I'm back from a firm that rents out belt conveyors and roll feeders to packing halls. They need a right-angle servo gearmotor with a torque arm, 4,000 a year. Each unit moves to another machine every few weeks, fitted by whoever is on shift with hand tools. It must come off a shaft as readily as it went on, and leave no wear there. Nobody checks oil between hires.

**Drive:** 1 kW, 20:1, about 200 rpm at the output. It gives 44 Nm continuously and 180 Nm for starts, and takes 240 Nm at most when a belt jams, in both directions. Free play at the output stays within 25 arcmin with the motor held. The belts run level, so no holding brake.

**What it must fit:**
- Machine shaft 30 h6.
- Anchor pin 16 mm, 160 mm from the shaft's axis. It sits opposite the motor on most machines, straight above or below the shaft on the rest. Pins and shafts are never quite true.
- Some frames carry the gear unit itself: on feet (shaft height 80 mm, M8 on a 100 mm square) or on the output face (six M8 on a 100 mm circle, 80 mm centring).
- Their inverters run on 400 V mains, give 320 V and 10 A at peak, and read a resolver and a winding temperature sensor. The cables end in M23 plugs, 6 and 12 poles, and arrive from front or rear.

**Room and weight:** 570 mm long with the arm opposite the motor, 220 mm along the output shaft, 230 mm high without the arm. One person lifts it, so 16 kg at most.

**Surroundings:** dust and splashing, IP54. Nothing that turns may be within reach at the shaft's free end.

Our works builds gear units and small servo motors. It can't grind tooth flanks, and a hobber is its only special gear-cutting machine.

# The design

## What a jammed belt asks for

The motor gives 2.3 Nm at its rated 4,050 rpm, and 9.5 Nm at peak. At 20:1 and 95 % efficiency that is 44 Nm at 202 rpm, and 180 Nm for starts. The 240 Nm comes from a jam, so it sizes the gears, their fits and their bearings. At the anchor pin it becomes 240 / 0.16 = 1.5 kN, either way.

## Turning the corner at 20:1

| Choice | Taken | Rejected, and why |
|---|---|---|
| Right angle | spiral bevel pair | worm: at about 85 % it gives 2.3 × 20 × 0.85 = 39 Nm, not 44 |
| First stage | helical pair | planetary: a hobber can't cut its internal ring |
| Split | helical 4, bevel 5 | 5 and 4: the bevel pinion's shaft carries 60 Nm instead of 48 |
| Grip on the machine | hollow shaft, shrink disc | keyed bore: the key has play, and wears the shaft on every reversal |
| Motor | pinion pressed into the rotor shaft | coupling and bell: more length and more bearings |
| Housing | die-cast aluminium | iron: about 3.2 kg of castings become 8.4, and the unit nears 19 kg |

The motor sits 38 mm above the bevel pinion's shaft, which lies level with the output.

## Teeth without a grinder

The helical pair has 14 and 56 teeth of module 1 and is hobbed. The bevel pair has 9 and 45 teeth of module 2.4 and a 15 mm face, and is ball-milled. All four gears are case-hardened 16MnCr5, vibratory finished once hard. The bevel pinion's flanks fall away 0.02 mm at both ends, so that small errors don't load a tooth's edge.

At 240 Nm the ring gear's mean radius of 46.6 mm sees 5.1 kN. Over 15 mm and a mean normal module of 1.8 that is 190 MPa before form factors: not yet a verdict, since form factors and uneven load must still be reckoned in, and life tested.

Play is 0.27 / 54 rad, or 17 arcmin, in the bevel pair. The helical pair adds 0.13 / 30.4 / 5 rad, or 3 arcmin. Shims at the bearings set tooth contact and play.

## The load path at 240 Nm

| Place | Load | Holds |
|---|---|---|
| Shrink disc | 240 Nm | 570 Nm |
| Hollow shaft under it, 36/30 mm | 51 MPa shear | C45 yields at about 175, enough even if the step's notch doubles the stress |
| Ring gear on its 52 mm seat | 240 Nm | friction about 0.1 × 21 MPa × 2,350 mm² × 26 mm = 130 Nm at the loosest fit; the key backs it, and alone would see 9.2 kN / (4 × 12) = 192 MPa (C45 yields near 300); starts pass 130 Nm too, so the fit must become tighter |
| Bearing behind the bevel pinion | √(5.1² + 2.7²) × 69/63 = 6.3 kN, near 7 with the thrust and the helical gear's share | about 8 kN static |
| Helical wheel's key | 5.3 kN / (2.5 × 12) = 178 MPa | C45 key, under its 300, rare load |
| Helical pinion's press fit | 12.6 Nm | about 50 Nm at 0.02 mm tight |
| Output bearing beside the arm | 2.1 kN from the arm, up to 3.2 from the gear | about 16 kN static |

The bevel pinion is overhung on two 7204 angular-contact bearings, back to back. Spacers ground as a pair set their play.

## A motor that ends in a gear

The stator is 60 mm long with a 44 mm bore. Rated torque needs 2.3 Nm / (2π × 22² × 60 mm³) = 12.6 kPa of shear at the bore, modest without a fan. Three rows of magnets are staggered by 5° against cogging.

The laminations are shrunk into an aluminium housing, 0.09 to 0.20 mm tight. At about 110 °C aluminium outgrows steel by 76 × 12e-6 × 90 = 0.08 mm, which leaves barely 0.01 mm of grip at a guessed temperature. If the heating test shows more, the stack must be made larger. A pin keys the stack as well.

## An arm for three pin positions

The housing's six M8 holes stand 60° apart. An arm with six holes couldn't turn by 90°, so it gets twelve. It clears the unit opposite the motor, above and below. Pointed at the motor, or 30° above it, the bush's sleeve would foul the motor plate or the housing by 2 mm.

The arm is 8 mm plate with a welded eye. A rubber bush lets it follow an untrue shaft or pin.

## Pieces

| Pieces | Material | Process and what it asks |
|---|---|---|
| Gear housing, covers, motor plate, shields | aluminium A380 | die-cast: draft, even walls, stock only on machined faces |
| Stator housing | aluminium 6063 | extruded, sawn, turned |
| Gears, pinion shaft | 16MnCr5 | turned (ring gear forged first), teeth cut, hardened; seats and bores ground |
| Hollow shaft, spacers | C45 | turned from tube, ground |
| Rotor shaft; core | 42CrMo4; 11SMnPb30 | turned, ground; the shaft's seal track is hardened |
| Laminations | M400-50A | stamped |
| Arm, eye | S355 | laser-cut; turned; welded |
| Disc cap; coil insulators | PP; PBT-GF30 | moulded |
| Connection ring | FR4 | four-layer board |
| Gaskets | NBR | die-cut |

Bearings, seals, shrink disc, bush, resolver, magnets, connectors and screws are bought.

## Oil in, dust out

Lip seals close both ends of the output and the motor's nose. Gaskets and an O-ring close the joints, except the stator housing's two, which are metal to metal under the paint. The half litre of oil stays for life. There is no breather to clog or leak, so warm air presses on the seals: 60 K adds 60/293 = 0.2 bar, all that the motor's lip seal bears at 5 m/s. A pressure-rated one must replace it. The output's seal tracks still need hardening.

## Cables

Two M23 elbows swivel to front or rear. Inside the rear cover, three phase leads run to a keyed plug on the connection ring, and a four-pair lead serves resolver and temperature sensor. Two earth leads end on bare bosses. The leads have a loop, so they are connected with the cover held off. None crosses a driven joint; they only twist where an elbow is turned.

## Building it and swapping it

1. The pinion shaft goes in from the motor end with its bearings, then its circlip, wheel and nut.
2. The ring gear enters through the opening underneath. The hollow shaft is pressed through it from the far side.
3. Spacer, near bearing, shims, circlips and seals follow, then the access cover.
4. The finished motor slides in on two dowels. They enter 19 mm before home, and the teeth meet at 18 mm.
5. Oil, plug, arm, shrink disc and cap come last.

To swap a unit, the fitter lets it cool, unclips the cap, slackens six M6 screws, frees the anchor pin and slides the unit off.

## Check against the brief

| Target | Verdict |
|---|---|
| 1 kW, 20:1, 200 rpm, 44 and 180 Nm | ratio and speed met; 0.98 kW at the rated 2.3 Nm; 44 and 180 Nm hold by calculation even at 92 % efficiency, since the winding gives 2.4 and 9.9 Nm; losses and heating to be tested, and the winding strengthened if need be |
| 240 Nm both ways | static loads hold by calculation, except on the teeth, where the sum is unfinished; the ring gear's fit must become tighter; gear and bearing life to be tested |
| Play 25 arcmin | 20 as drawn; to be measured on each unit |
| 570 × 220 × 230 mm | met: 515 with a connector turned straight back, 195, 202 |
| 16 kg | 13.5 estimated with oil; to be weighed |
| Shaft, pin, feet, output face | met: 30 H7; 16 mm at 160; 80 high, M8 on 100 × 100; six M8 on 100, 80 H7 |
| Inverter and cables | M23 poles and directions met; buyer to confirm resolver, KTY83 sensor and pin layout; winding to be tested |
| IP54, no oil checks | not met yet: needs the pressure-rated motor seal and hardened output seal tracks, then to be tested |
| Repeated swaps without wear | friction grip, no key; to be tested |
| Shaft end out of reach | met: closed cap, slits under 3 mm |
| 4,000 a year | suits the casting dies and moulds; machine time for ball-milling 4,000 bevel pairs has to be worked out |

Weak spots I accept:
- Unground teeth will run louder than ground ones.
- The bearing behind the bevel pinion has the thinnest margin.
Besides the motor seal, the output's seal tracks and the ring gear's fit, which must change as said above, there is one I don't accept: the rear cover may reach about 87 °C, an estimate, and its hot-surface label alone won't save the hands of a fitter who lifts off a unit that has just run. So a second label beside it, on the stator housing, carries the order to let motor and gear housing cool before a swap. Both are on the side of the cap and shrink disc, where the fitter works; on the arm's side he would see them only with the hot unit in his hands. It must also say for how long, which the heating test has to show. Until that time is printed there, this need is missed, and the unit isn't released. The model has both labels, but doesn't have the time yet.

design.py (build123d, millimetres) builds the pieces and their assembly, and ends with product, the parts list, where each made piece names the folder of its shop programs. Its other words: bodies: what moves as one, the first standing still; joins: how the copies of a body hold; joints: a tree, each at 0 in the pose drawn; couples: gears, screws, belts and cables; cables: drawn only; order: each copy with the way it comes from, and how far; show: about six seconds of the product at work; stands: false if it is held, hung or bolted down; mounted: what a wall, door or bench holds; yearly: how many are made in a year; spec: the ratings, loads, sizes and flows of such a product; drives: what moves each axis; tolerances: datums, sizes and fits that matter, by piece. Part 1 of 3:

FILE: design.py
"""Shaft-mounted right-angle servo gearmotor with torque arm: 1 kW, 20:1, 240 Nm at most.

An eight-pole synchronous motor drives a helical pair and then a spiral bevel pair, whose ring gear sits on the
hollow output shaft. A shrink disc clamps that shaft on the machine's, and the arm's rubber bush takes the reaction.
"""
import math

from build123d import *


# ---------------------------------------------------------------- axes
AXIS_Z = 80  # output axis and pinion shaft above the feet
CENTRES = 38  # motor axis above the pinion shaft
MOTOR_Z = AXIS_Z + CENTRES

# ---------------------------------------------------------------- shop sizes
STOCK = 0.5  # on die-cast faces that are machined
PITCH = {3: 0.5, 4: 0.7, 6: 1, 8: 1.25}
CLEARANCE = {3: 3.4, 4: 4.5, 6: 6.6, 8: 9}
DRILL_POINT, THROUGH = 140, 70
K6 = 0.012  # bearing journals over their nominal size
H7 = 0.012  # bearing bores over their nominal size
SLIP = 0.04  # off a spigot
GASKET_T, GASKET_GAP = 1, 0.8  # free and squeezed
SHIM_T = 0.5  # nominal; shims are picked at assembly

# ---------------------------------------------------------------- gear housing
HALF_W = 60
FRONT_X, CASE_END = -80, 143
RAIL_TOP, CORNER, EDGE_R = 160, 12, 1.5
HEEL_X, BELLY_X, BELLY_Z = 61, 69, 8  # the rear corner of the feet
PLATE_LOW, PLATE_TOP = 26, 176
RAMP_ANGLE, RAMP_X, RAMP_RECESS, RECESS_END, RAMP_BLEND = 7, 66, 2.5, 125, 4
RATING_PLATE, RATING_X = (40, 26), 97  # in the ramp's recess
RAIL_IN, WEB_Y, NOSE_X, NOSE_Z = 31, 34.5, -78, 143  # the channel between the rails
WALL, RIM, FOOT_T = 4, 5.5, 11.5
POCKET_X, POCKET_DRAFT = (-72.5, 68), 1.5  # the front rail is 4 thinner than the feet, so that it casts sound
RIB_T, RIB_X, RIB_DZ = 4, 25, 30
FACE_Y, HUB_D, LOBE_D, HUB_CHAMFER = 70, 89, 15, 0.8
BOLT_CIRCLE, BOLTS, BOLT_DEPTH = 100, 6, 16  # six M8 on each output face
SLOT_PITCH, SLOT_Y, SLOT_W = 100, 50, 10  # open slots for M8 in the feet and the front rails
FIN_X, FIN_Z, FIN_PITCH, FINS, FIN_W, FIN_H = (71, 139), 56, 24, 5, 2.6, 1
EJECTOR_MARKS, EJECTOR_D = [(-75, 18), (-75, 142), (-25, 6), (25, 6), (73, 24), (73, 161)], 5.5
PLUG_THREAD, PLUG_PITCH, PLUG_HOLE_L = 12, 1.5, 15  # DIN 3852
PLUG_Y, PLUG_Z, PLUG_SEAT_X, PLUG_SEAT_D, GROOVE_W = 5, 120, -74, 19, 10
PLUG_BOSS_X, GROOVE_DEPTH = -62.5, 7.5  # the boss takes the plug's whole thread, and the groove cores it out above
RING_ROOM_X, RING_ROOM_Y, RING_ROOM_R = (-74, 57), 30, 4
WHEEL_ROOM_X, WHEEL_ROOM_Y, WHEEL_ROOM_Z, SUMP_Y = 124.5, 33.5, 30.5, 24  # the wide step's floor, then the half widths of the two steps behind it, with the height of the room's bottom between them
TUBE_D, TUBE_END, TUBE_CHAMFER, OIL_WAYS = 55, 114, 0.6, (41, 125)
SKIRT_Y, FOOT_HOLLOWS = 55, [(26, 41), (58, 64)]
COVER_Z, COVER_X, COVER_Y, COVER_T, COVER_SEAT_Y = 9, (-77.5, 62), 41.5, 4, 43
COVER_SCREWS = [(x, y) for x in (-64, -4, 56) for y in (-36, 36)]
PLATE_SCREWS = [(y, z) for z in (33.5, 101, 168.5) for y in (-53, 53)]
PLATE_DOWELS, DOWEL_D, DOWEL_L = [(-53, 67), (53, 135)], 6, 30  # they stand in the motor plate, and guide it before the helical teeth meet
DOWEL_DEPTH, DOWEL_LEAD = 20.2, 0.5
M4_DEPTH, M6_DEPTH, M6_LEAD = 8, 14, (4.5, 17)  # threads, and the cored lead of an M6

# ---------------------------------------------------------------- output shaft
SHAFT_D, SHAFT_BORE, SHAFT_END = 50, 30 + H7, 68  # bore 30 H7 for the machine's h6 shaft
OUTPUT_BEARING, OUTPUT_BEARING_Y = (50, 80, 16), 33  # 6010
OUTPUT_BORE = OUTPUT_BEARING[1] + H7  # 80 H7: the outer rings slide in it, so that the shims place the ring gear
OUTPUT_CLIP, OUTPUT_GROOVE = (80, 2.5, 7), (83.5, 2.65)  # DIN 472
OUTPUT_CLIP_Y = OUTPUT_BEARING_Y + OUTPUT_BEARING[2] + SHIM_T
OUTPUT_SEAL, SEAL_GRIP = (48, 80, 10), 0.2  # its track lies under the bearing's bore; a seal's rubber coat is over size
SEAL_Y = OUTPUT_CLIP_Y + OUTPUT_CLIP[1]  # it seats on the circlip
RING_SEAT_D, RING_HUB_Y, RING_FIT = 52, (-5.5, 23.5), 0.06  # H6/r6, oiled and pressed cold, so that the gear doesn't work on its key
RING_KEY, RING_KEY_Y, RING_KEYSEAT, RING_KEYWAY = (16, 10, 28), 9, 6, 4.3  # DIN 6885
RING_SEAT_START, RING_PILOT_PLAY = 6.5, 0.1  # the gear slides on a pilot until the key's flanks are 3 deep in it
DISC_SEAT_D, DISC_Y, DISC_D, DISC_L, DISC_CIRCLE, DISC_SCREWS, DISC_FIT = 36, 73, 72, 22, 55, 6, 0.03
SHAFT_TAIL = DISC_Y + DISC_L + 2
CAP_D, CAP_H, CAP_WALL, CAP_FLANGE_D, CAP_FLANGE_T = 80, 35, 2, 88, 2
CAP_GROOVE = (82, 63.6, 2.6)  # in the far centring: diameter, start, width

# ---------------------------------------------------------------- bevel stage
BEVEL_MODULE, BEVEL_TEETH, RING_TEETH = 2.4, 9, 45
BEVEL_FACE, SPIRAL, PRESSURE, BEVEL_BACKLASH = 15, 30, 20, 0.27
BEVEL_ADDENDUM, RING_ADDENDUM, TIP_CLEARANCE, BEVEL_THICKER = 1.22, 0.48, 0.2, 0.28  # in modules
CROWN = 0.02  # off both ends of the pinion's flanks
BEVEL_CONE = math.atan(BEVEL_TEETH / RING_TEETH)
RING_CONE = math.pi / 2 - BEVEL_CONE
CONE_LENGTH = BEVEL_MODULE * RING_TEETH / 2 / math.sin(RING_CONE)
PINION_BEARING, PINION_BEARING_X = (20, 47, 14), (60, 95)  # 7204 B UA, back to back; their faces are ground flush, so that spacers of one length set the play
SPACER_X = PINION_BEARING_X[0] + PINION_BEARING[2]
SPACER_L = PINION_BEARING_X[1] - SPACER_X
WHEEL_HUB_X = PINION_BEARING_X[1] + PINION_BEARING[2]
CLIP_47, GROOVE_47 = (47, 1.75, 4.4), (49.5, 1.85)  # DIN 472
PINION_CLIP_X = WHEEL_HUB_X + SHIM_T  # the front shim sets the pinion's depth, the rear one takes up the end float
PINION_SHOULDER_D, PINION_SHAFT_END = 41, 142.5

# ---------------------------------------------------------------- helical stage
MODULE, PINION_TEETH, WHEEL_TEETH, SHIFT, BACKLASH = 1, 14, 56, 0.3, 0.06
HELIX = math.degrees(math.acos(MODULE * (PINION_TEETH + WHEEL_TEETH) / 2 / CENTRES))
WHEEL_X, WHEEL_W, WHEEL_BORE, WHEEL_HUB_D = 116, 18, 18, 29
WHEEL_KEY, WHEEL_KEY_X, WHEEL_KEYSEAT, WHEEL_KEYWAY = (6, 6, 18), 122, 3.5, 2.8  # DIN 6885
NUT_X, NUT_THREAD, NUT_D, NUT_T = WHEEL_X + WHEEL_W, 17, 28, 7.4  # M17 x 1
PINION_X, PINION_W, SHANK_D, SHANK_L = WHEEL_X, 20, 12, 19
SHANK_FIT = 0.04  # 0.02 to 0.04 tight as ground, since this fit alone carries the motor's reversing torque
TOOTH_LEAD = 0.8  # on the ends of the teeth that slide into mesh

# ---------------------------------------------------------------- torque arm
ARM_L, ARM_T, ARM_D, ARM_OPENING, ARM_HOLES = 160, 8, 116, 80, 12
EYE_D, EYE_L, ARM_TIP_D = 45, 26, 48
WELD_LEG, WELD_ARC = 2.5, 160
BUSH_D, SLEEVE_D, SLEEVE_BORE, SLEEVE_L = 40, 25, 16, 32

# ---------------------------------------------------------------- motor plate and motor; z runs rearward from the flange face
PLATE_X, PLATE_T, PLATE_POCKET, PLATE_CBORE = CASE_END + GASKET_GAP, 10, 5.5, (11, 6)
MOTOR_X = PLATE_X + PLATE_T
SPIGOT_D, SPIGOT_L = 50, 9
FLANGE_SCREWS = [(35 * math.cos(math.radians(a)), 35 * math.sin(math.radians(a))) for a in (30, 150, 210, 330)]
FLANGE_SEAT = (12.5, 3)  # spot faces in the plate
SQUARE, FLANGE_T, FLANGE_R, CORNER_R = 89, 19, 10, 1.5
FRONT_L, SHELL_L, REAR_L, COVER_L = 59, 40, 18, 55
REAR_Z = FRONT_L + SHELL_L
STACK_L, STACK_END = 60, REAR_Z - 4
STACK_Z = STACK_END - STACK_L
STACK_STOP = (74, 2)  # the shoulder that the stack seats on: bore, length
SLEEVE_Z = STACK_Z - STACK_STOP[1]  # the stator housing reaches into the front shield as a sleeve
MOTOR_COVER_Z = REAR_Z + REAR_L + GASKET_GAP
FLANK = [(SQUARE / 2, 15.5), (42, 19)]  # the raised band on each side
STEPPED_CORNER = [(42, 26), (35.5, 26), (35.5, 31.5)]
FULL_CORNER = [(42, 29), (39.5, 31.5), (39.5, 36)]
TIE_CIRCLE, TIE_L, TIE_CBORE, TIE_DEPTH = 87, 100, (8, 8), 10.5
REGISTER_D, REGISTER_L, REGISTER_GAP = 80, 3, 0.3
REGISTER_DEPTH = REGISTER_L + REGISTER_GAP
REGISTER_SLIP, SLEEVE_SLIP = 0.1, 0.14  # off the housing's rear spigot and its sleeve, which the stack swells by about 0.06 and 0.13
FRONT_BEARING, FRONT_BEARING_Z, FRONT_HUB_D = (25, 47, 12), 2, 54  # 6005, close behind the pinion
MOTOR_SEAL, FRONT_SHOULDER_R = (24, 40, 7), 18
SPIGOT_RING = (SPIGOT_D - 4, 2)  # O-ring: bore, cord
SPIGOT_GROOVE = (SPIGOT_RING[0] + 0.8, -6.3, 2.7)  # diameter, start, width
REAR_BEARING, REAR_BEARING_Z, REAR_HUB_D, SPRING_GAP = (15, 35, 11), 13, 43, 2  # 6202, from the rear shield's front
WAVE_SPRING, WAVE_FREE = (28, 34.4, 0.45), 3.8  # bore, outside, strip; 51 N/mm, so 91 N in its room
REAR_WALL_Z, REAR_WALL_END, REAR_WALL_D, PILOT_FLOOR = 14.5, 19, 73, 30
RESOLVER_D, RESOLVER_L, RESOLVER_FLANGE, RESOLVER_BORE = 37, 20, 3, 9.52  # size 15
RESOLVER_Z, CLAMP_BITE = REAR_Z + PILOT_FLOOR, 0.3  # its flange stands proud of the hub, so that the washers squeeze it
REAR_HUB_END = PILOT_FLOOR + RESOLVER_FLANGE - CLAMP_BITE
CLAMP_CIRCLE, CLAMP_START, CLAMP_DEPTH = 44, 60, 6.5
EARTH_AT, EARTH_BOSS_Z, EARTH_SEAT_D, REAR_HOLLOW = (-26, -15), 27, 10, (36.5, 26)
COVER_EARTH_AT, COVER_EARTH_Z = (0, -20), 40  # a boss inside the cover's closed end
CHANNEL_AT, CHANNEL_D, COVER_FLANGE_T = 34.5, 16, 5
PAD_Y, PAD_W, PAD_L = 46, 55, 34
SOCKET_X, SOCKET_Z, SOCKET_HOLE, SOCKET_SQUARE, SOCKET_PITCH, SOCKET_T = 14, 19, 15, 25.7, 19.8, 3.5  # M23 flange
SOCKET_BORE_L, SOCKET_DEPTH, COVER_ROOM = 11, 5.3, 77
LEAD_BUSH_BORE, LEAD_BUSH_L, LEAD_BUSH_SEAT = 13.4, 7.5, (18, 1)  # the socket's flange traps its head
ELBOW_H, ELBOW_D, ELBOW_FRONT, MOUTH_D, MOUTH_L = 25.5, 25, 17, 23, 25  # M23 x 1
ELBOW_TURNS = (-40, 180)  # power and signal, from rearward; each swivels through 215 degrees or more
LABEL_SIDE, LABEL_Z, LABEL_DROP, LABEL_T = 27, 25, 2.5, 0.2
COOLING_LABEL = (36, 26)  # on the stator housing's raised band, beside the warning triangle

# ---------------------------------------------------------------- stator and rotor
STATOR_D, STATOR_BORE, SLOTS, SLOT_BOTTOM_D, TOOTH_W, SHOE_R, SLOT_OPENING = 76, 44, 12, 68, 6.5, 23.5, 2.5
SHEET_T, LINER_T, SEPARATOR_T = 0.5, 0.25, 0.38
STACK_SHRINK = 0.09  # at the least; the housing outgrows the stack by 0.08 when hot
STACK_BORE_BAND, LAMINATION_BAND = [-0.02, 0], [0, 0.09]  # both lie on the tight side, so that the fit still grips then; the blanking die starts at the low limit and wears larger
STATOR_PIN, STATOR_PIN_Z, NOTCH_ANGLE, NOTCH_PLAY = (4, 8), 33, 30, 0.2  # a pin in the underside, near the mouth, clocks the stack as it goes in and keys it
SHEETS = round(STACK_L / SHEET_T)
INSULATOR_T, INSULATOR_D, INSULATOR_H = 3, 72.6, 12  # its thickness is the creepage from the end turns to the stack
COIL_R, COIL_BUILD, COIL_TURNS, COIL_WIRE = (24, 32.6), (2.6, 4.9), 260, 0.3  # near and far end along the tooth
BOARD_D, BOARD_BORE, BOARD_T, PAD_R, PAD_ANGLE = 75, 46, 1.6, 31, 5.5
BOARD_Z = STACK_END + INSULATOR_H
PEG_R, PEG_D, PEG_START = 35.2, 1.8, 45
HEADER_R, HEADER_ANGLE, HEADER_PITCH, HEADER, PLUG_GRIP = 30, -15, 5, (13.6, 7, 13), 10  # three poles in a radial row
SENSOR_D, SENSOR_L, SENSOR_SLEEVE = 1.8, 3.4, (3, 8)
SENSOR_TOOTH, SENSOR_ANGLE, LEAD_HOLE, GROMMET_BORE = 4, 135, 9, 6.6  # the grommet lets the sensor's plug through
POLES, MAGNET_T, MAGNET_ARC, MAGNET_ROWS = 8, 3, 38, 3
STAGGER = 360 / math.lcm(SLOTS, POLES) / MAGNET_ROWS  # from row to row, so that their cogging cancels
CORE_D, CORE_BORE, BAND_T, ROTOR_SHOULDER_D = 36, 26, 0.4, 30
NOSE_Z_MOTOR = PINION_X + PINION_W - MOTOR_X
ROTOR_END = RESOLVER_Z + RESOLVER_L + 2


# ================================================================ helpers
def polar(r, angle):
    return r * math.cos(math.radians(angle)), r * math.sin(math.radians(angle))


def tan(angle):
    return math.tan(math.radians(angle))


def half_section(points):
    """The (radius, z) outline of a round piece, to revolve about Z."""
    with BuildSketch(Plane.XZ) as s:
        Polygon(*points, align=None)
    return s.sketch


def turned(points):
    with BuildPart() as p:
        revolve(half_section(points), Axis.Z)
    return p.part


def tube(bore, d, length):
    return turned([(bore / 2, 0), (d / 2, 0), (d / 2, length), (bore / 2, length)])


def ring_outline(bore, d, length, edge=0.3):
    """A plain ring on z = 0 with its four edges broken."""
    a, b = bore / 2, d / 2
    return [(a + edge, 0), (b - edge, 0), (b, edge), (b, length - edge), (b - edge, length), (a + edge, length), (a, length - edge), (a, edge)]


def drafted(sketch, height, angle, edge=0, at=Plane.XY):
    """A sketch raised from the plane with draft, its far edge rounded."""
    solids = []
    for face in sketch.faces():
        with BuildPart() as p:
            extrude(face, amount=height, dir=(0, 0, 1))
            draft([f for f in p.faces() if abs(f.normal_at().Z) < 0.5], Plane.XY, angle)
            if edge:
                fillet(p.faces().sort_by(Axis.Z)[-1].edges(), edge)
        solids.append(at.location * p.solid())
    return Part(solids)


def disc(d, *centres):
    with BuildSketch() as s:
        with Locations(*(centres or [(0, 0)])):
            Circle(d / 2)
    return s.sketch


def panel(x0, x1, y0, y1, r):
    with BuildSketch() as s:
        with Locations(((x0 + x1) / 2, (y0 + y1) / 2)):
            RectangleRounded(x1 - x0, y1 - y0, r)
    return s.sketch


def drill_depth(d, depth):
    return depth + 3 * PITCH[d]


def tapped(d, depth):
    """A blind tapped hole, down from z = 0."""
    r, end = (d - PITCH[d]) / 2, drill_depth(d, depth)
    return turned([(0, 0), (d / 2, 0), (d / 2, -depth), (r, -depth), (r, -end), (0, -end - r / tan(DRILL_POINT / 2))])


def cored(d, depth, draft=2):
    """A tapered hole as cast, down from z = 0."""
    return turned([(0, STOCK), (d / 2, STOCK), (d / 2 - depth * tan(draft), -depth), (0, -depth)])


def facing(origin, way):
    return Plane(origin=origin, z_dir=way).location


def ramp(x):
    """Height of the housing's sloping top."""
    return PLATE_TOP - (CASE_END - x) * tan(RAMP_ANGLE)


def belly(x):
    """Height of the housing's sloping underside."""
    return BELLY_Z + (x - BELLY_X) * (PLATE_LOW - BELLY_Z) / (CASE_END - BELLY_X)


BOLT_HOLES = [polar(BOLT_CIRCLE / 2, 360 / BOLTS * k) for k in range(BOLTS)]
TIE_HOLES = [polar(TIE_CIRCLE / 2, 45 + 90 * k) for k in range(4)]
CHANNELS = [(x, y) for x in (-CHANNEL_AT, CHANNEL_AT) for y in (-CHANNEL_AT, CHANNEL_AT)]
CLAMP_ANGLES = [CLAMP_START + 120 * k for k in range(3)]
CLAMP_HOLES = [polar(CLAMP_CIRCLE / 2, a) for a in CLAMP_ANGLES]
LEAD_AT = polar(PAD_R, SENSOR_ANGLE)
SOCKET_SCREWS = [(x + dx, SOCKET_Z + dz) for x in (-SOCKET_X, SOCKET_X) for dx in (-SOCKET_PITCH / 2, SOCKET_PITCH / 2) for dz in (-SOCKET_PITCH / 2, SOCKET_PITCH / 2)]
UP_TOWARD_FRONT = dict(x_dir=(0, -1, 0), z_dir=(-1, 0, 0))


# ================================================================ gear housing
def hub_outline():
    """The output hub with its six lobes."""
    with BuildSketch() as s:
        with Locations((0, AXIS_Z)):
            Circle(HUB_D / 2)
            with Locations(*BOLT_HOLES):
                Circle(LOBE_D / 2)
        fillet([v for v in s.vertices() if abs(math.hypot(v.X, v.Y - AXIS_Z) - HUB_D / 2) < 0.01], 3)
    return s.sketch


def side_pockets():
    """The pockets between rim, ribs and hub on the far side."""
    (x0, x1), top = POCKET_X, RAIL_TOP - RIM
    with BuildSketch() as s:
        Polygon((x0, FOOT_T + 4), (x0 + 4, FOOT_T), (x1 - 5, FOOT_T), (x1, FOOT_T + 5), (x1, top), (x0 + 6, top), (x0, top - 6), align=None)
        add(hub_outline(), mode=Mode.SUBTRACT)
        with Locations((0, AXIS_Z)):
            with GridLocations(2 * RIB_X, 1, 2, 1):
                Rectangle(RIB_T, RAIL_TOP, mode=Mode.SUBTRACT)
            with GridLocations(1, 2 * RIB_DZ, 1, 2):
                Rectangle(2 * RAIL_TOP, RIB_T, mode=Mode.SUBTRACT)
        fillet([v for v in s.vertices() if is_corner(s, v)], 2)
    with BuildSketch() as gutters:  # beside the pinion shaft's tube
        ribs = (WHEEL_ROOM_Z - 2, AXIS_Z - RIB_DZ, AXIS_Z + RIB_DZ, top + RIB_T / 2)
        for low, high in zip(ribs, ribs[1:]):
            add(panel(RING_ROOM_X[1] + 3, x1 - 0.7, low + RIB_T / 2 + 0.7, high - RIB_T / 2 - 0.7, 1.5))
    with BuildPart() as p:
        add(drafted(s.sketch, HALF_W - WEB_Y, POCKET_DRAFT, 1.2, Plane.XZ.offset(-HALF_W)))
        add(drafted(gutters.sketch, WEB_Y - SUMP_Y - 2, 3.3, 0.8, Plane.XZ.offset(-WEB_Y - 1.3)))
        add(drafted(panel(3.5 - RIB_X, RIB_X - 3.5, RIM + 2.8, FOOT_T + 5, 2.5), 12, POCKET_DRAFT, 1.2, Plane.XZ.offset(-HALF_W)))  # the rail is thinner between the feet
        for x, y in COVER_SCREWS[1::2]:  # bosses for the cover's screws
            add(drafted(panel(x - 5.5, x + 5.5, 0, 30, 3), 8, 3, 1.5, Plane(origin=(2 * x, WEB_Y - 1, 0), x_dir=(-1, 0, 0), z_dir=(0, 1, 0))), mode=Mode.SUBTRACT)
    return p.part


def is_corner(sketch, vertex):
    """True where two edges of the sketch meet at an angle."""
    ways = [e.tangent_at(t) for e in sketch.edges() for t in (0, 1) if (e.position_at(t) - Vector(vertex)).length < 1e-4]
    return len(ways) == 2 and abs(ways[0].dot(ways[1])) < 0.999


def foot_slot():
    """An open slot through a rail, along Z, its mouth toward +Y."""
    with BuildPart() as p:
        with BuildSketch():
            with BuildLine():
                r, flare = SLOT_W / 2, (HALF_W - SLOT_Y) * tan(3)
                Polyline((r, SLOT_Y), (r + flare, HALF_W), (-r - flare, HALF_W), (-r, SLOT_Y))
                ThreePointArc((-r, SLOT_Y), (0, SLOT_Y - r + 0.3), (r, SLOT_Y))
            make_face()
        extrude(amount=FOOT_T + 2, dir=(0, 0, 1))
    return p.part


ROOF = Plane(origin=(CASE_END, 0, PLATE_TOP - RAMP_RECESS - WALL), z_dir=(-tan(RAMP_ANGLE), 0, 1))


def ring_room():
    """The ring gear's room, open below."""
    with BuildPart() as p:
        add(drafted(panel(*RING_ROOM_X, -RING_ROOM_Y, RING_ROOM_Y, RING_ROOM_R), RAIL_TOP, 0.6, at=Plane.XY.offset(COVER_Z - STOCK)))
        split(bisect_by=ROOF, keep=Keep.BOTTOM)
        fillet(p.faces().sort_by(Axis.Z)[-1].edges(), 2)
        boss = panel(NOSE_X - 4, PLUG_BOSS_X, PLUG_Y - 11, PLUG_Y + 11, 4)
        add(drafted(boss, 47, 1, 2, Plane(origin=(0, 2 * PLUG_Y, PLUG_Z + 36), x_dir=(1, 0, 0), z_dir=(0, 0, -1))), mode=Mode.SUBTRACT)
    return p.part


def wheel_room():
    """Open toward the motor: a wide step between the screws' bosses, the helical pair's step, and a sump above and below the pinion shaft's tube."""
    mouth, top = CASE_END + STOCK, PLATE_TOP + 5
    with BuildSketch() as opening:
        with Locations((0, (WHEEL_ROOM_Z + PLATE_TOP) / 2)):
            Rectangle(2 * (HALF_W - WALL), PLATE_TOP - WHEEL_ROOM_Z)
        for y, z in PLATE_SCREWS + [(-y, z) for y, z in PLATE_DOWELS]:
            up = {PLATE_SCREWS[0][1]: -10, PLATE_SCREWS[-1][1]: 10}.get(z, 0)
            with Locations((y + math.copysign(10, y), z + up)):
                RectangleRounded(30.5, 10.5 + 2 * abs(up), 5, mode=Mode.SUBTRACT)
        fillet([v for v in opening.vertices() if is_corner(opening, v)], 2.9)
    with BuildSketch() as sumps:
        half = [(SUMP_Y - 1, WHEEL_ROOM_Z + 2), (SUMP_Y + 2.2, top)]
        Polygon(*half, *[(-y, z) for y, z in half[::-1]], align=None)
        with Locations((0, AXIS_Z)):
            Circle(TUBE_D / 2, mode=Mode.SUBTRACT)
        fillet(sumps.vertices(), 2)
    with BuildPart() as p:
        add(drafted(opening.sketch, mouth - WHEEL_ROOM_X, 2.2, 1.2, Plane(origin=(mouth, 0, 0), **UP_TOWARD_FRONT)))
        add(drafted(panel(-WHEEL_ROOM_Y, WHEEL_ROOM_Y, WHEEL_ROOM_Z + 1, top, 4), WHEEL_ROOM_X + 1.5 - TUBE_END, 3, 1, Plane(origin=(WHEEL_ROOM_X + 1.5, 0, 0), **UP_TOWARD_FRONT)))
        add(drafted(sumps.sketch, TUBE_END + 1.5 - RING_ROOM_X[1] - WALL, 1.1, 0.8, Plane(origin=(TUBE_END + 1.5, 0, 0), **UP_TOWARD_FRONT)))
        split(bisect_by=ROOF, keep=Keep.BOTTOM)
        seat, r = PINION_BEARING_X[0] - SHIM_T + STOCK, PINION_BEARING[1] / 2 - 0.25
        with Locations(facing((0, 0, AXIS_Z), (1, 0, 0))):
            add(turned([(0, 50), (PINION_SHOULDER_D / 2 - 0.6, 50), (PINION_SHOULDER_D / 2, seat), (r - 1.1, seat), (r, TUBE_END + 1), (0, TUBE_END + 1)]))
        for z in OIL_WAYS:
            add(drafted(disc(11, (0, z)), 14, 4, at=Plane(origin=(RING_ROOM_X[1] + 7, 0, 0), **UP_TOWARD_FRONT)))
    return p.part


def underside():
    """The recess for the access cover, and the hollows in the feet, under the wheel room and behind the finned panels."""
    base, start = Plane.XY.offset(-STOCK), POCKET_X[1] + 2.7
    with BuildSketch() as low:
        add(panel(start + 6, CASE_END - 6, 2 - SKIRT_Y, SKIRT_Y - 2, 4))
        add(panel(COVER_X[1] - 1, CASE_END - 20, -RING_ROOM_Y, RING_ROOM_Y, 4))
        fillet([v for v in low.vertices() if is_corner(low, v)], 2)
    with BuildSketch() as high:
        inner, step = SUMP_Y + 2.7, WHEEL_ROOM_Y + 3.5
        Polygon((start, inner), (TUBE_END - WALL, inner), (TUBE_END - WALL, step), (WHEEL_ROOM_X - WALL + 0.5, step), (WHEEL_ROOM_X - WALL + 0.5, SKIRT_Y), (start, SKIRT_Y), align=None)
        fillet(high.vertices(), 3.2)
    with BuildPart() as side:
        add(drafted(high.sketch, PLATE_TOP, 0.6, at=base))
        split(bisect_by=ROOF.offset(1), keep=Keep.BOTTOM)
        fillet(side.faces().sort_by(Axis.Z)[-1].edges(), 1)
        for a, b in FOOT_HOLLOWS + [(-b, -a) for a, b in FOOT_HOLLOWS]:
            add(drafted(panel(a, b, COVER_SEAT_Y + WALL, HALF_W - WALL, 2.5), FOOT_T - WALL - 0.5, 5, 1, base))
    with BuildPart() as p:
        add(drafted(panel(FRONT_X - 10, BELLY_X + 12, -COVER_Y - 1.2, COVER_Y + 1.2, 3), COVER_Z, 3, at=base))
        add(drafted(low.sketch, WHEEL_ROOM_Z - 2.5, 2, 1.2, base))
        add([side.part, side.part.mirror(Plane.XZ)])
    return p.part


def top_channel():
    """The channel between the rails, which runs down the front and out as a shallow recess in the ramp."""
    floor = [(x, ramp(x) - RAMP_RECESS) for x in (RECESS_END, NOSE_X + 5)]
    with BuildPart() as p:
        with BuildSketch(Plane.XZ):
            Polygon((FRONT_X - 5, 0), (NOSE_X, 0), (NOSE_X, NOSE_Z), *floor[::-1], (RECESS_END + 4, PLATE_TOP + 4), (FRONT_X - 5, PLATE_TOP + 4), align=None)
        extrude(amount=HALF_W, both=True)
        with BuildSketch(Plane.YZ):
            flare = RAIL_IN + (PLATE_TOP + 5 - NOSE_Z) * tan(3)
            Polygon((-RAIL_IN, -1), (RAIL_IN, -1), (RAIL_IN, NOSE_Z), (flare, PLATE_TOP + 5), (-flare, PLATE_TOP + 5), (-RAIL_IN, NOSE_Z), align=None)
        extrude(amount=CASE_END, both=True, mode=Mode.INTERSECT)
    return p.part


def housing_casting():
    """The housing as it leaves the die, with stock on feet, faces and bores."""
    end, front = CASE_END + STOCK, FRONT_X - STOCK
    with BuildPart() as p:
        with BuildSketch(Plane.XZ) as flank:
            Polygon((front, CORNER + STOCK), (FRONT_X + CORNER + STOCK, -STOCK), (HEEL_X - STOCK, -STOCK), (BELLY_X, BELLY_Z), (end, belly(end)), (end, ramp(end)),
                    (RAMP_X, ramp(RAMP_X)), (RAMP_X - 3, RAIL_TOP), (FRONT_X + CORNER, RAIL_TOP), (front, RAIL_TOP - CORNER - STOCK), align=None)
            fillet(flank.vertices().sort_by_distance((RAMP_X - 3, RAIL_TOP, 0))[0], RAMP_BLEND)
        extrude(amount=HALF_W, both=True)
        fillet([e for e in p.edges().filter_by(Plane.XZ) if e.center().X < CASE_END and e.center().Z > 20 and e.center().X > FRONT_X], EDGE_R)
        with BuildSketch(Plane.YZ.offset(-20)):  # the ramp rises between the rails
            with Locations((0, RAIL_TOP - 2)):
                Trapezoid(2 * WEB_Y + 0.6, 16, 87, align=(Align.CENTER, Align.MIN))
        wedge = extrude(amount=RAMP_X + 20, mode=Mode.PRIVATE)
        add(split(wedge, Plane(origin=(CASE_END, 0, PLATE_TOP), z_dir=(-tan(RAMP_ANGLE), 0, 1)), keep=Keep.BOTTOM, mode=Mode.PRIVATE))
        side = side_additions()
        add([side, side.mirror(Plane.XZ)])
        add([top_channel(), underside(), ring_room(), plug_recess()], mode=Mode.SUBTRACT)
        add(wheel_room(), mode=Mode.SUBTRACT)
        for cut in side_cuts():
            add([cut, cut.mirror(Plane.XZ)], mode=Mode.SUBTRACT)
        with Locations(*[facing((CASE_END, y, z), (1, 0, 0)) for y, z in PLATE_SCREWS + PLATE_DOWELS], *[facing((x, y, COVER_Z), (0, 0, -1)) for x, y in COVER_SCREWS]):
            add(cored(*M6_LEAD), mode=Mode.SUBTRACT)
    return p.part


def side_additions():
    """The hub and the five fins on the near side."""
    side = Plane.XZ.offset(HALF_W)
    with BuildSketch() as fins:
        with Locations(*[(sum(FIN_X) / 2, FIN_Z + k * FIN_PITCH) for k in range(FINS)]):
            SlotOverall(FIN_X[1] - FIN_X[0], FIN_W)
    return Part([*drafted(hub_outline(), FACE_Y + STOCK - HALF_W, POCKET_DRAFT, at=side).solids(), *drafted(fins.sketch, FIN_H, 35, at=side).solids()])


def side_cuts():
    """Pockets, foot slots, cored holes, ejector marks and the bevel under the panel, on the far side."""
    bore = OUTPUT_BEARING[1] - 0.5
    with BuildPart() as holes:
        add(drafted(disc(bore, (0, AXIS_Z)), FACE_Y + STOCK - RING_ROOM_Y + 5, 1.2, at=Plane.XZ.offset(-FACE_Y - STOCK)))
        with Locations(*[facing((x, FACE_Y, AXIS_Z + z), (0, 1, 0)) for x, z in BOLT_HOLES]):
            add(cored(6.2, FACE_Y - WEB_Y - 2, 1.2))
        with Locations(*[(x, 0, -1) for x in (-SLOT_PITCH / 2, SLOT_PITCH / 2)], *[Location((FRONT_X - 1, 0, AXIS_Z + dz), (0, 90, 0)) for dz in (-SLOT_PITCH / 2, SLOT_PITCH / 2)]):
            add(foot_slot())
        add(drafted(disc(EJECTOR_D, *EJECTOR_MARKS), 0.4, 30, at=Plane.XZ.offset(-HALF_W)))
    corner, end = (BELLY_X + 11, BELLY_Z + 11), (CASE_END, PLATE_LOW)
    with BuildPart() as bevel:
        with BuildSketch(Plane.XZ.offset(-HALF_W)):
            Polygon((BELLY_X - 1, BELLY_Z - 1), (CASE_END, BELLY_Z - 1), end, corner, align=None)
        extrude(amount=6, dir=(0, -1, 0))
        along = Vector(end[0] - corner[0], 0, end[1] - corner[1])
        split(bisect_by=Plane(origin=(corner[0], HALF_W, corner[1]), z_dir=Vector(0, tan(12), 1).cross(along)), keep=Keep.TOP)
    return bevel.part, holes.part, side_pockets()


def plug_recess():
    """The groove over the oil plug, and the plug's cored seat and hole."""
    wall = Plane(origin=(NOSE_X, PLUG_Y, PLUG_Z), x_dir=(0, 1, 0), z_dir=(1, 0, 0))
    with BuildPart() as p:
        add(drafted(panel(-GROOVE_W / 2, GROOVE_W / 2, 0, 40, 3), 3.5, 8, at=wall))
        add(drafted(panel(0.7 - GROOVE_W / 2, GROOVE_W / 2 - 0.7, PLUG_SEAT_D / 2 + 2, 40, 2.5), GROOVE_DEPTH, 2, 1, wall))
        add(drafted(disc(PLUG_SEAT_D - 0.6), PLUG_SEAT_X - NOSE_X - STOCK, 6, at=wall))
        add(drafted(disc(10), PLUG_BOSS_X + 2 - NOSE_X, 2.5, at=wall))
    return p.part


def make_gear_housing():
    r, (groove_d, groove_w) = OUTPUT_BORE / 2, OUTPUT_GROOVE
    groove = OUTPUT_CLIP_Y + OUTPUT_CLIP[1]
    half = [(r, groove - groove_w), (groove_d / 2, groove - groove_w), (groove_d / 2, groove), (r, groove), (r, FACE_Y - HUB_CHAMFER), (r + HUB_CHAMFER, FACE_Y), (0, FACE_Y)]
    seat, r47, clip = PINION_BEARING_X[0] - SHIM_T, (PINION_BEARING[1] + H7) / 2, PINION_CLIP_X + CLIP_47[1]
    with BuildPart() as p:
        add(housing_casting())
        with Locations((FRONT_X, 0, 0)):  # feet, front rails, output faces and motor face
            Box(CASE_END - FRONT_X, 2 * FACE_Y, 2 * PLATE_TOP, align=(Align.MIN, Align.CENTER, Align.MIN), mode=Mode.INTERSECT)
        with Locations((FRONT_X, 0, 0)):  # seat of the access cover
            Box(BELLY_X + 9 - FRONT_X, 2 * COVER_SEAT_Y, COVER_Z, align=(Align.MIN, Align.CENTER, Align.MIN), mode=Mode.SUBTRACT)
        with Locations(facing((0, 0, AXIS_Z), (0, 1, 0))):
            cap_d, cap_y, cap_w = CAP_GROOVE
            catch = [(r, cap_y), (cap_d / 2, cap_y), (cap_d / 2, cap_y + cap_w), (r, cap_y + cap_w)]
            add(turned([(a, -b) for a, b in half[::-1]] + half[:4] + catch + half[4:]), mode=Mode.SUBTRACT)
        with Locations(facing((0, 0, AXIS_Z), (1, 0, 0))):
            add(turned([(0, seat), (r47, seat), (r47, clip - GROOVE_47[1]), (GROOVE_47[0] / 2, clip - GROOVE_47[1]), (GROOVE_47[0] / 2, clip), (r47, clip),
                        (r47, TUBE_END - TUBE_CHAMFER), (r47 + TUBE_CHAMFER, TUBE_END), (0, TUBE_END)]), mode=Mode.SUBTRACT)
        with Locations(*[facing((x, s * FACE_Y, AXIS_Z + z), (0, s, 0)) for x, z in BOLT_HOLES for s in (-1, 1)]):
            add(tapped(8, BOLT_DEPTH), mode=Mode.SUBTRACT)
        with Locations(*[facing((CASE_END, y, z), (1, 0, 0)) for y, z in PLATE_SCREWS], *[facing((x, y, COVER_Z), (0, 0, -1)) for x, y in COVER_SCREWS]):
            add(tapped(6, M6_DEPTH), mode=Mode.SUBTRACT)
        with Locations(*[facing((CASE_END, y, z), (1, 0, 0)) for y, z in PLATE_DOWELS]):
            CounterSinkHole((DOWEL_D + 0.02) / 2, DOWEL_D / 2 + DOWEL_LEAD, DOWEL_DEPTH, 90)
        with Locations(facing((PLUG_SEAT_X, PLUG_Y, PLUG_Z), (-1, 0, 0))):
            add(turned([(0, 8), (PLUG_SEAT_D / 2, 8), (PLUG_SEAT_D / 2, 0), (PLUG_THREAD / 2, 0), (PLUG_THREAD / 2, -PLUG_HOLE_L), (0, -PLUG_HOLE_L)]), mode=Mode.SUBTRACT)
    return p.part


# ================================================================ access cover, motor plate and their gaskets
def cover_outline():
    return panel(*COVER_X, -COVER_Y, COVER_Y, 5)


def cover_casting():
    """The sealing face is z = 0; a lip above it enters the housing's opening."""
    (x0, x1), y = RING_ROOM_X, RING_ROOM_Y - 0.2
    with BuildPart() as p:
        add(drafted(cover_outline(), COVER_T + STOCK, 3, 1, Plane(origin=(0, 0, STOCK), x_dir=(1, 0, 0), z_dir=(0, 0, -1))))
        add(drafted(panel(x0 + 0.2, x1 - 0.2, -y, y, RING_ROOM_R), 3, 3, at=Plane.XY.offset(STOCK)))
        with BuildSketch(mode=Mode.PRIVATE) as bays:
            with Locations(((x0 + x1) / 2, 0)):
                with GridLocations((x1 - x0 - 4) / 3, 1, 3, 1):
                    RectangleRounded((x1 - x0 - 4) / 3 - 3, 2 * y - 6, 3)
        add(drafted(bays.sketch, 4, 6, 1, Plane(origin=(0, 0, 3 + STOCK), x_dir=(1, 0, 0), z_dir=(0, 0, -1))), mode=Mode.SUBTRACT)
    return p.part


COVER_LIP = (RING_ROOM_X[0] + 0.7, RING_ROOM_X[1] - 0.7, 0.7 - RING_ROOM_Y, RING_ROOM_Y - 0.7, RING_ROOM_R - 0.3)


def make_access_cover():
    with BuildPart() as p:
        add(cover_casting())
        with BuildSketch():  # the sealing face is milled round the lip
            add(panel(COVER_X[0] - 1, COVER_X[1] + 1, -COVER_Y - 1, COVER_Y + 1, 1))
            add(panel(*COVER_LIP), mode=Mode.SUBTRACT)
        extrude(amount=5, mode=Mode.SUBTRACT)
        with Locations(*COVER_SCREWS):
            Hole(CLEARANCE[6] / 2, THROUGH)
    return p.part


def make_cover_gasket():
    with BuildPart() as p:
        with BuildSketch():
            add(panel(*COVER_X, -COVER_Y - 1, COVER_Y + 1, 5))
            add(panel(*RING_ROOM_X, -RING_ROOM_Y, RING_ROOM_Y, RING_ROOM_R), mode=Mode.SUBTRACT)
            with Locations(*COVER_SCREWS):
                Circle(CLEARANCE[6] / 2, mode=Mode.SUBTRACT)
        extrude(amount=GASKET_T)
    return p.part


PLATE_HOLES = [(y, z - MOTOR_Z) for y, z in PLATE_SCREWS]
PLATE_PINS = [(y, z - MOTOR_Z) for y, z in PLATE_DOWELS]


def plate_outline():
    return panel(-HALF_W, HALF_W, PLATE_LOW - MOTOR_Z, PLATE_TOP - MOTOR_Z, 3)


def plate_opening():
    """What the rim and its bosses leave free."""
    low, high = PLATE_LOW - MOTOR_Z, PLATE_TOP - MOTOR_Z
    with BuildSketch() as s:
        with Locations((0, (low + high) / 2)):
            Rectangle(2 * (HALF_W - 5), high - low - 11)
        for x, y in PLATE_HOLES + PLATE_PINS:
            up = {PLATE_HOLES[0][1]: -10, PLATE_HOLES[-1][1]: 10}.get(y, 0)
            with Locations((x + math.copysign(10, x), y + up)):
                RectangleRounded(37, 17 + 2 * abs(up), 5, mode=Mode.SUBTRACT)
        fillet([v for v in s.vertices() if is_corner(s, v)], 2.5)
    return s.sketch


def plate_casting():
    """The gear side is z = 0, the motor's axis the origin."""
    with BuildSketch() as bays:
        add(plate_opening())
        Circle(SPIGOT_D / 2 + 5, mode=Mode.SUBTRACT)
        for x, y in FLANGE_SCREWS:
            with Locations((0.75 * x, 0.75 * y)):
                SlotOverall(34, 17, rotation=math.degrees(math.atan2(y, x)), mode=Mode.SUBTRACT)
        Rectangle(WALL, 2 * PLATE_TOP, mode=Mode.SUBTRACT)
        fillet([v for v in bays.vertices() if is_corner(bays, v)], 2)
    with BuildPart() as p:
        add(drafted(plate_outline(), PLATE_T + 2 * STOCK, 1.5, 2.5, Plane.XY.offset(-STOCK)))
        add(drafted(bays.sketch, PLATE_POCKET + STOCK, 4, 1.2, Plane.XY.offset(-STOCK)), mode=Mode.SUBTRACT)
        add(drafted(disc(SPIGOT_D - 0.6), PLATE_T + 2 * STOCK, 3, at=Plane.XY.offset(-STOCK)), mode=Mode.SUBTRACT)
        with Locations(*[facing((x, y, 0), (0, 0, -1)) for x, y in PLATE_HOLES + PLATE_PINS + FLANGE_SCREWS]):
            add(cored(5.3, PLATE_T + STOCK), mode=Mode.SUBTRACT)
        with Locations(*[facing((x, y, 0), (0, 0, -1)) for x, y in FLANGE_SCREWS]):
            add(cored(FLANGE_SEAT[0] - 0.6, FLANGE_SEAT[1] - STOCK, 5), mode=Mode.SUBTRACT)
        with Locations(*[(x, y, PLATE_T) for x, y in PLATE_HOLES]):
            add(cored(PLATE_CBORE[0] - 0.6, PLATE_CBORE[1] - STOCK, 4), mode=Mode.SUBTRACT)
    return p.part


def make_motor_plate():
    r = SPIGOT_D / 2
    with BuildPart() as p:
        add(plate_casting())
        Box(300, 300, PLATE_T, align=(Align.CENTER, Align.CENTER, Align.MIN), mode=Mode.INTERSECT)
        revolve(half_section([(0, 0), (r, 0), (r, PLATE_T - 1), (r + 1, PLATE_T), (0, PLATE_T)]), Axis.Z, mode=Mode.SUBTRACT)
        with Locations(*[(x, y, PLATE_T) for x, y in PLATE_HOLES]):
            CounterBoreHole(CLEARANCE[6] / 2, PLATE_CBORE[0] / 2, PLATE_CBORE[1], THROUGH)
        with Locations(*[facing((x, y, 0), (0, 0, -1)) for x, y in FLANGE_SCREWS]):
            CounterBoreHole(CLEARANCE[6] / 2, FLANGE_SEAT[0] / 2, FLANGE_SEAT[1], THROUGH)
        with Locations(*[(x, y, PLATE_T) for x, y in PLATE_PINS]):
            CounterSinkHole((DOWEL_D - 0.02) / 2, DOWEL_D / 2 + DOWEL_LEAD, THROUGH, 90)
    return p.part


def make_plate_gasket():
    with BuildPart() as p:
        with BuildSketch():
            add(plate_outline())
            add(plate_opening(), mode=Mode.SUBTRACT)
            with Locations(*PLATE_HOLES, *PLATE_PINS):
                Circle(CLEARANCE[6] / 2, mode=Mode.SUBTRACT)
        extrude(amount=GASKET_T)
    return p.part


# ================================================================ torque arm
ARM_SEAT_D = EYE_D + 0.04
ARM_CUT_BACK = 2  # the horns beside the eye end short of its middle
ARM_LEAN = math.degrees(math.asin((ARM_D - ARM_TIP_D) / 2 / ARM_L))
ARM_FLANK = [polar(ARM_D / 2, 90 + ARM_LEAN), (ARM_CUT_BACK - ARM_L, ARM_TIP_D / 2 / math.cos(math.radians(ARM_LEAN)) + ARM_CUT_BACK * tan(ARM_LEAN))]


def make_torque_arm():
    big, horn = ARM_FLANK
    with BuildPart() as p:
        with BuildSketch():
            with BuildLine():
                Polyline(big, horn, (horn[0], -horn[1]), (big[0], -big[1]))
                ThreePointArc((big[0], -big[1]), (ARM_D / 2, 0), big)
            make_face()
            with Locations((-ARM_L, 0)):
                Circle(ARM_SEAT_D / 2, mode=Mode.SUBTRACT)
            Circle(ARM_OPENING / 2, mode=Mode.SUBTRACT)
            with PolarLocations(BOLT_CIRCLE / 2, ARM_HOLES):
                Circle(CLEARANCE[8] / 2, mode=Mode.SUBTRACT)
        extrude(amount=ARM_T, dir=(0, 0, 1))
    return p.part


EYE_BORE = BUSH_D - 0.08
EYE_OUTLINE = ring_outline(EYE_BORE, EYE_D, EYE_L, 0.6)


def make_arm_eye():
    with BuildPart() as p:
        revolve(half_section(EYE_OUTLINE), Axis.Z)
    return p.part


def make_eye_weld():
    """The fillet between eye and plate, on one side."""
    r = EYE_D / 2
    with BuildPart() as p:
        revolve(half_section([(r, 0), (r + WELD_LEG, 0), (r + 0.4 * WELD_LEG, 0.5 * WELD_LEG), (r, WELD_LEG)]), Axis.Z, WELD_ARC)
    return p.part


def make_bush_rubber():
    a, b = SLEEVE_D / 2, BUSH_D / 2 - 1
    with BuildPart() as p:
        revolve(half_section([(a, -1), (a + 2, 0.8), (b - 1, 0.8), (b, 0), (b, EYE_L), (b - 1, EYE_L - 0.8), (a + 2, EYE_L - 0.8), (a, EYE_L + 1)]), Axis.Z)
    return p.part


# ================================================================ motor shell
def motor_outline(corner):
    """The motor's section: a raised band on each side, and this corner."""
    eighth = FLANK + corner
    quarter = eighth + [(y, x) for x, y in eighth[::-1]]
    return [(x * c - y * s, x * s + y * c) for c, s in ((1, 0), (0, 1), (-1, 0), (0, -1)) for x, y in quarter]


def motor_section(corner):
    with BuildSketch() as s:
        Polygon(*motor_outline(corner), align=None)
        fillet(s.vertices(), CORNER_R)
    return s.sketch


def downward(z):
    return Plane(origin=(0, 0, z), x_dir=(1, 0, 0), z_dir=(0, 0, -1))


FRONT_CLIP_Z = FRONT_BEARING_Z + FRONT_BEARING[2]
FRONT_HUB_END = FRONT_CLIP_Z + 7


def front_shield_casting():
    """The flange face is z = 0."""
    bearing_r, seal_r, hub_end, boss_end = FRONT_BEARING[1] / 2, MOTOR_SEAL[1] / 2, FRONT_HUB_END, M6_LEAD[1] + 3
    with BuildSketch() as bays:
        Circle(REGISTER_D / 2 - 1.3)
        Circle(FRONT_HUB_D / 2, mode=Mode.SUBTRACT)
        for x, y in FLANGE_SCREWS:
            with Locations((x, y)):
                Circle(5.2, mode=Mode.SUBTRACT)
                Rectangle(20, 5.5, rotation=math.degrees(math.atan2(y, x)), mode=Mode.SUBTRACT)
        fillet([v for v in bays.vertices() if is_corner(bays, v)], 2)
    with BuildSketch() as corners:  # hollows in the flange's corners
        RectangleRounded(SQUARE - 6, SQUARE - 6, FLANGE_R - 3)
        Circle(REGISTER_D / 2 + 1.8, mode=Mode.SUBTRACT)
        with Locations(*TIE_HOLES):
            Circle(TIE_CBORE[0] / 2 + 2.2, mode=Mode.SUBTRACT)
        fillet([v for v in corners.vertices() if is_corner(corners, v)], 1.6)
    with BuildPart() as p:
        add(drafted(panel(-SQUARE / 2, SQUARE / 2, -SQUARE / 2, SQUARE / 2, FLANGE_R), FLANGE_T + STOCK, 1.2, at=downward(FLANGE_T)))
        add(drafted(motor_section(STEPPED_CORNER), FRONT_L + STOCK - FLANGE_T, 0.8, at=Plane.XY.offset(FLANGE_T)))
        add(drafted(disc(SPIGOT_D + 1.4), SPIGOT_L, 2, at=downward(-STOCK)))
        add(drafted(disc(REGISTER_D - 0.6), FRONT_L + STOCK - boss_end, 1.3, at=downward(FRONT_L + STOCK)), mode=Mode.SUBTRACT)
        add(drafted(disc(FRONT_HUB_D - 0.2), hub_end - boss_end, 3, at=Plane.XY.offset(boss_end)))
        add(drafted(bays.sketch, boss_end - WALL, 2.3, 1, downward(boss_end)), mode=Mode.SUBTRACT)
        revolve(half_section([(0, -SPIGOT_L - STOCK), (seal_r - 0.3, -SPIGOT_L - STOCK), (seal_r - 0.7, -2.5), (FRONT_SHOULDER_R - 0.4, -2.5), (FRONT_SHOULDER_R - 0.8, FRONT_BEARING_Z + STOCK),
                              (bearing_r - 1.1, FRONT_BEARING_Z + STOCK), (bearing_r - 0.3, hub_end), (0, hub_end)]), Axis.Z, mode=Mode.SUBTRACT)
        with Locations(*[facing((x, y, 0), (0, 0, -1)) for x, y in FLANGE_SCREWS]):
            add(cored(*M6_LEAD), mode=Mode.SUBTRACT)
        with Locations(*[facing((x, y, 0), (0, 0, -1)) for x, y in TIE_HOLES]):
            add([cored(TIE_CBORE[0] - 0.6, TIE_CBORE[1] - STOCK, 3), cored(4.1, FLANGE_T, 1.5)], mode=Mode.SUBTRACT)
        add(drafted(corners.sketch, FLANGE_T - 3 + STOCK, 2.2, 0.8, Plane.XY.offset(-STOCK)), mode=Mode.SUBTRACT)
    return p.part


SPIGOT_R, SEAL_SEAT_R, FRONT_SEAT_R = (SPIGOT_D - SLIP) / 2, MOTOR_SEAL[1] / 2, (FRONT_BEARING[1] + H7) / 2
FRONT_NOSE = [(SPIGOT_R - 0.6, -SPIGOT_L), (SPIGOT_R, 0.6 - SPIGOT_L), (SPIGOT_R, 0)]

FRONT_REGISTER = [(REGISTER_D / 2 + 0.3, FRONT_L), (REGISTER_D / 2, FRONT_L - 0.3), (REGISTER_D / 2, SLEEVE_Z - REGISTER_GAP)]
FRONT_SEAT = [(FRONT_SEAT_R + 0.5, FRONT_HUB_END), (FRONT_SEAT_R, FRONT_HUB_END - 0.5), (FRONT_SEAT_R, FRONT_BEARING_Z), (FRONT_SHOULDER_R, FRONT_BEARING_Z),
              (FRONT_SHOULDER_R, MOTOR_SEAL[2] - SPIGOT_L)]
SEAL_SEAT = [(SEAL_SEAT_R + 0.5, -SPIGOT_L), (SEAL_SEAT_R, 0.5 - SPIGOT_L), (SEAL_SEAT_R, MOTOR_SEAL[2] - SPIGOT_L)]


def make_front_shield():
    groove_d, groove_z, groove_w = SPIGOT_GROOVE
    with BuildPart() as p:
        add(front_shield_casting())
        revolve(half_section([*FRONT_NOSE, (SQUARE, 0), (SQUARE, FRONT_L), *FRONT_REGISTER, (FRONT_SEAT[0][0], FRONT_REGISTER[-1][1]), *FRONT_SEAT, *SEAL_SEAT[::-1]]), Axis.Z, mode=Mode.INTERSECT)
        with Locations((0, 0, groove_z)):
            add(tube(groove_d, SPIGOT_D + 1, groove_w), mode=Mode.SUBTRACT)
        with Locations((0, 0, FRONT_CLIP_Z + CLIP_47[1] - GROOVE_47[1])):
            add(tube(FRONT_BEARING[1] - 1, *GROOVE_47), mode=Mode.SUBTRACT)
        with Locations(*[facing((x, y, 0), (0, 0, -1)) for x, y in FLANGE_SCREWS]):
            add(tapped(6, M6_DEPTH), mode=Mode.SUBTRACT)
        with Locations(*[facing((x, y, 0), (0, 0, -1)) for x, y in TIE_HOLES]):
            CounterBoreHole(CLEARANCE[4] / 2, TIE_CBORE[0] / 2, TIE_CBORE[1], THROUGH)
    return p.part


SHELL_START, SHELL_END = SLEEVE_Z - FRONT_L, SHELL_L + REGISTER_L
SHELL_SLEEVE_R, SHELL_SPIGOT_R = (REGISTER_D - SLEEVE_SLIP) / 2, (REGISTER_D - REGISTER_SLIP) / 2
SHELL_BORE = [(STATOR_D / 2 + 0.6, SHELL_END), (STATOR_D / 2, SHELL_END - 1), (STATOR_D / 2, STACK_Z - FRONT_L), (STACK_STOP[0] / 2, STACK_Z - FRONT_L), (STACK_STOP[0] / 2, SHELL_START)]


def make_stator_housing():
    """A length of extrusion, which keeps its section from z = 0 to SHELL_L and is turned down to a sleeve in front and a spigot behind."""
    a, r = SHELL_SLEEVE_R, SHELL_SPIGOT_R
    with BuildPart() as p:
        extrude(motor_section(STEPPED_CORNER), amount=SHELL_L)
        revolve(half_section([(0, SHELL_START), (a - 0.4, SHELL_START), (a, SHELL_START + 0.4), (a, 0), (r, SHELL_L), (r, SHELL_END - 0.4), (r - 0.4, SHELL_END), (0, SHELL_END)]), Axis.Z)
        revolve(half_section([(0, SHELL_END), *SHELL_BORE, (0, SHELL_START)]), Axis.Z, mode=Mode.SUBTRACT)
        with Locations(*TIE_HOLES):
            Hole(CLEARANCE[4] / 2, THROUGH)
        with Locations(facing(STATOR_PIN_AT, (0, -1, 0))):
            Hole(STATOR_PIN_HOLE / 2, STATOR_PIN[1])
    return p.part


REAR_SEAT_END = REAR_BEARING_Z + REAR_BEARING[2] + SPRING_GAP
REAR_HUB_START = REAR_BEARING_Z - 1


def header_window():
    """The phase header reaches through the rear shield's wall here."""
    x, y = HEADER[0] / 2 + 0.9, HEADER[1] / 2 + 1.3
    return drafted(panel(HEADER_R - x, HEADER_R + x, -y, y, 1.5), REAR_WALL_END - REAR_WALL_Z + 2, 3, at=downward(REAR_WALL_END)).rotate(Axis.Z, HEADER_ANGLE)


def rear_shield_casting():
    """The face toward the stator is z = 0."""
    room_r, bearing_r, pilot_r, top = REGISTER_D / 2 - STOCK, REAR_BEARING[1] / 2, RESOLVER_D / 2, REAR_HUB_END + STOCK
    with BuildSketch() as hub:
        Circle(REAR_HUB_D / 2)
        with Locations(*CLAMP_HOLES):
            Circle(3.6)
        fillet([v for v in hub.vertices() if is_corner(hub, v)], 2)
    with BuildPart() as p:
        add(drafted(motor_section(FULL_CORNER), REAR_L + 2 * STOCK, 1.2, at=Plane.XY.offset(-STOCK)))
        add(drafted(disc(REAR_WALL_D + 1), REAR_WALL_END - REAR_L - STOCK, 5, at=Plane.XY.offset(REAR_L + STOCK)))
        add(drafted(hub.sketch, top - REAR_WALL_END, 2, at=Plane.XY.offset(REAR_WALL_END)))
        add(drafted(disc(EARTH_SEAT_D - 1, EARTH_AT), EARTH_BOSS_Z + STOCK - REAR_WALL_END, 3, at=Plane.XY.offset(REAR_WALL_END)))
        revolve(half_section([(0, -STOCK), (room_r, -STOCK), (room_r - 0.6, REAR_WALL_Z - 1.2), (room_r - 1.8, REAR_WALL_Z),
                              (REAR_HUB_D / 2 + 0.8, REAR_WALL_Z), (REAR_HUB_D / 2 - 0.3, REAR_HUB_START), (bearing_r - 0.3, REAR_HUB_START), (bearing_r - 0.95, REAR_SEAT_END - STOCK),
                              (13.5, REAR_SEAT_END - STOCK), (13, PILOT_FLOOR + STOCK), (pilot_r - 0.7, PILOT_FLOOR + STOCK), (pilot_r - 0.4, top), (0, top)]), Axis.Z, mode=Mode.SUBTRACT)
        with Locations(*[(a * x, b * y, REAR_L) for x, y in (REAR_HOLLOW, REAR_HOLLOW[::-1]) for a in (-1, 1) for b in (-1, 1)]):  # hollows in the corners
            add(cored(5.5, REAR_L - WALL), mode=Mode.SUBTRACT)
        with Locations(*[(x, y, REAR_L) for x, y in CHANNELS], (*EARTH_AT, EARTH_BOSS_Z), *[facing((x, y, 0), (0, 0, -1)) for x, y in TIE_HOLES]):
            add(cored(2.9, 10, 1.5), mode=Mode.SUBTRACT)
        add(header_window(), mode=Mode.SUBTRACT)
    return p.part


REAR_SEAT_R, PILOT_R = REAR_BEARING[1] / 2 + 0.01, RESOLVER_D / 2 + 0.01
REAR_REGISTER = [(REGISTER_D / 2 + 0.3, 0), (REGISTER_D / 2, 0.3), (REGISTER_D / 2, REGISTER_DEPTH)]
REAR_SEAT = [(REAR_SEAT_R + 0.5, REAR_HUB_START), (REAR_SEAT_R, REAR_HUB_START + 0.5), (REAR_SEAT_R, REAR_SEAT_END), (12, REAR_SEAT_END)]
REAR_STEP = [(REAR_WALL_D / 2 - 0.4, REAR_WALL_END), (REAR_WALL_D / 2, REAR_WALL_END - 0.4), (REAR_WALL_D / 2, REAR_L)]
RESOLVER_PILOT = [(PILOT_R + 0.3, REAR_HUB_END), (PILOT_R, REAR_HUB_END - 0.3), (PILOT_R, PILOT_FLOOR), (12, PILOT_FLOOR)]


def make_rear_shield():
    with BuildPart() as p:
        add(rear_shield_casting())
        revolve(half_section([(SQUARE, 0), (SQUARE, REAR_L), *REAR_STEP[::-1], (REAR_STEP[0][0], REAR_HUB_END), *RESOLVER_PILOT, *REAR_SEAT[::-1],
                              (REAR_SEAT[0][0], REGISTER_DEPTH), *REAR_REGISTER[::-1]]), Axis.Z, mode=Mode.INTERSECT)
        with Locations(*[facing((x, y, 0), (0, 0, -1)) for x, y in TIE_HOLES]):
            add(tapped(4, TIE_DEPTH), mode=Mode.SUBTRACT)
        with Locations((*EARTH_AT, EARTH_BOSS_Z + 1)):  # bare metal under the earth lug
            Hole(EARTH_SEAT_D / 2, 1)
        with Locations(*[(x, y, REAR_L) for x, y in CHANNELS], (*EARTH_AT, EARTH_BOSS_Z)):
            add(tapped(4, M4_DEPTH), mode=Mode.SUBTRACT)
        with Locations(*[(x, y, REAR_HUB_END) for x, y in CLAMP_HOLES]):
            add(tapped(3, CLAMP_DEPTH), mode=Mode.SUBTRACT)
        with Locations(LEAD_AT):
            Hole(LEAD_HOLE / 2, THROUGH)
    return p.part
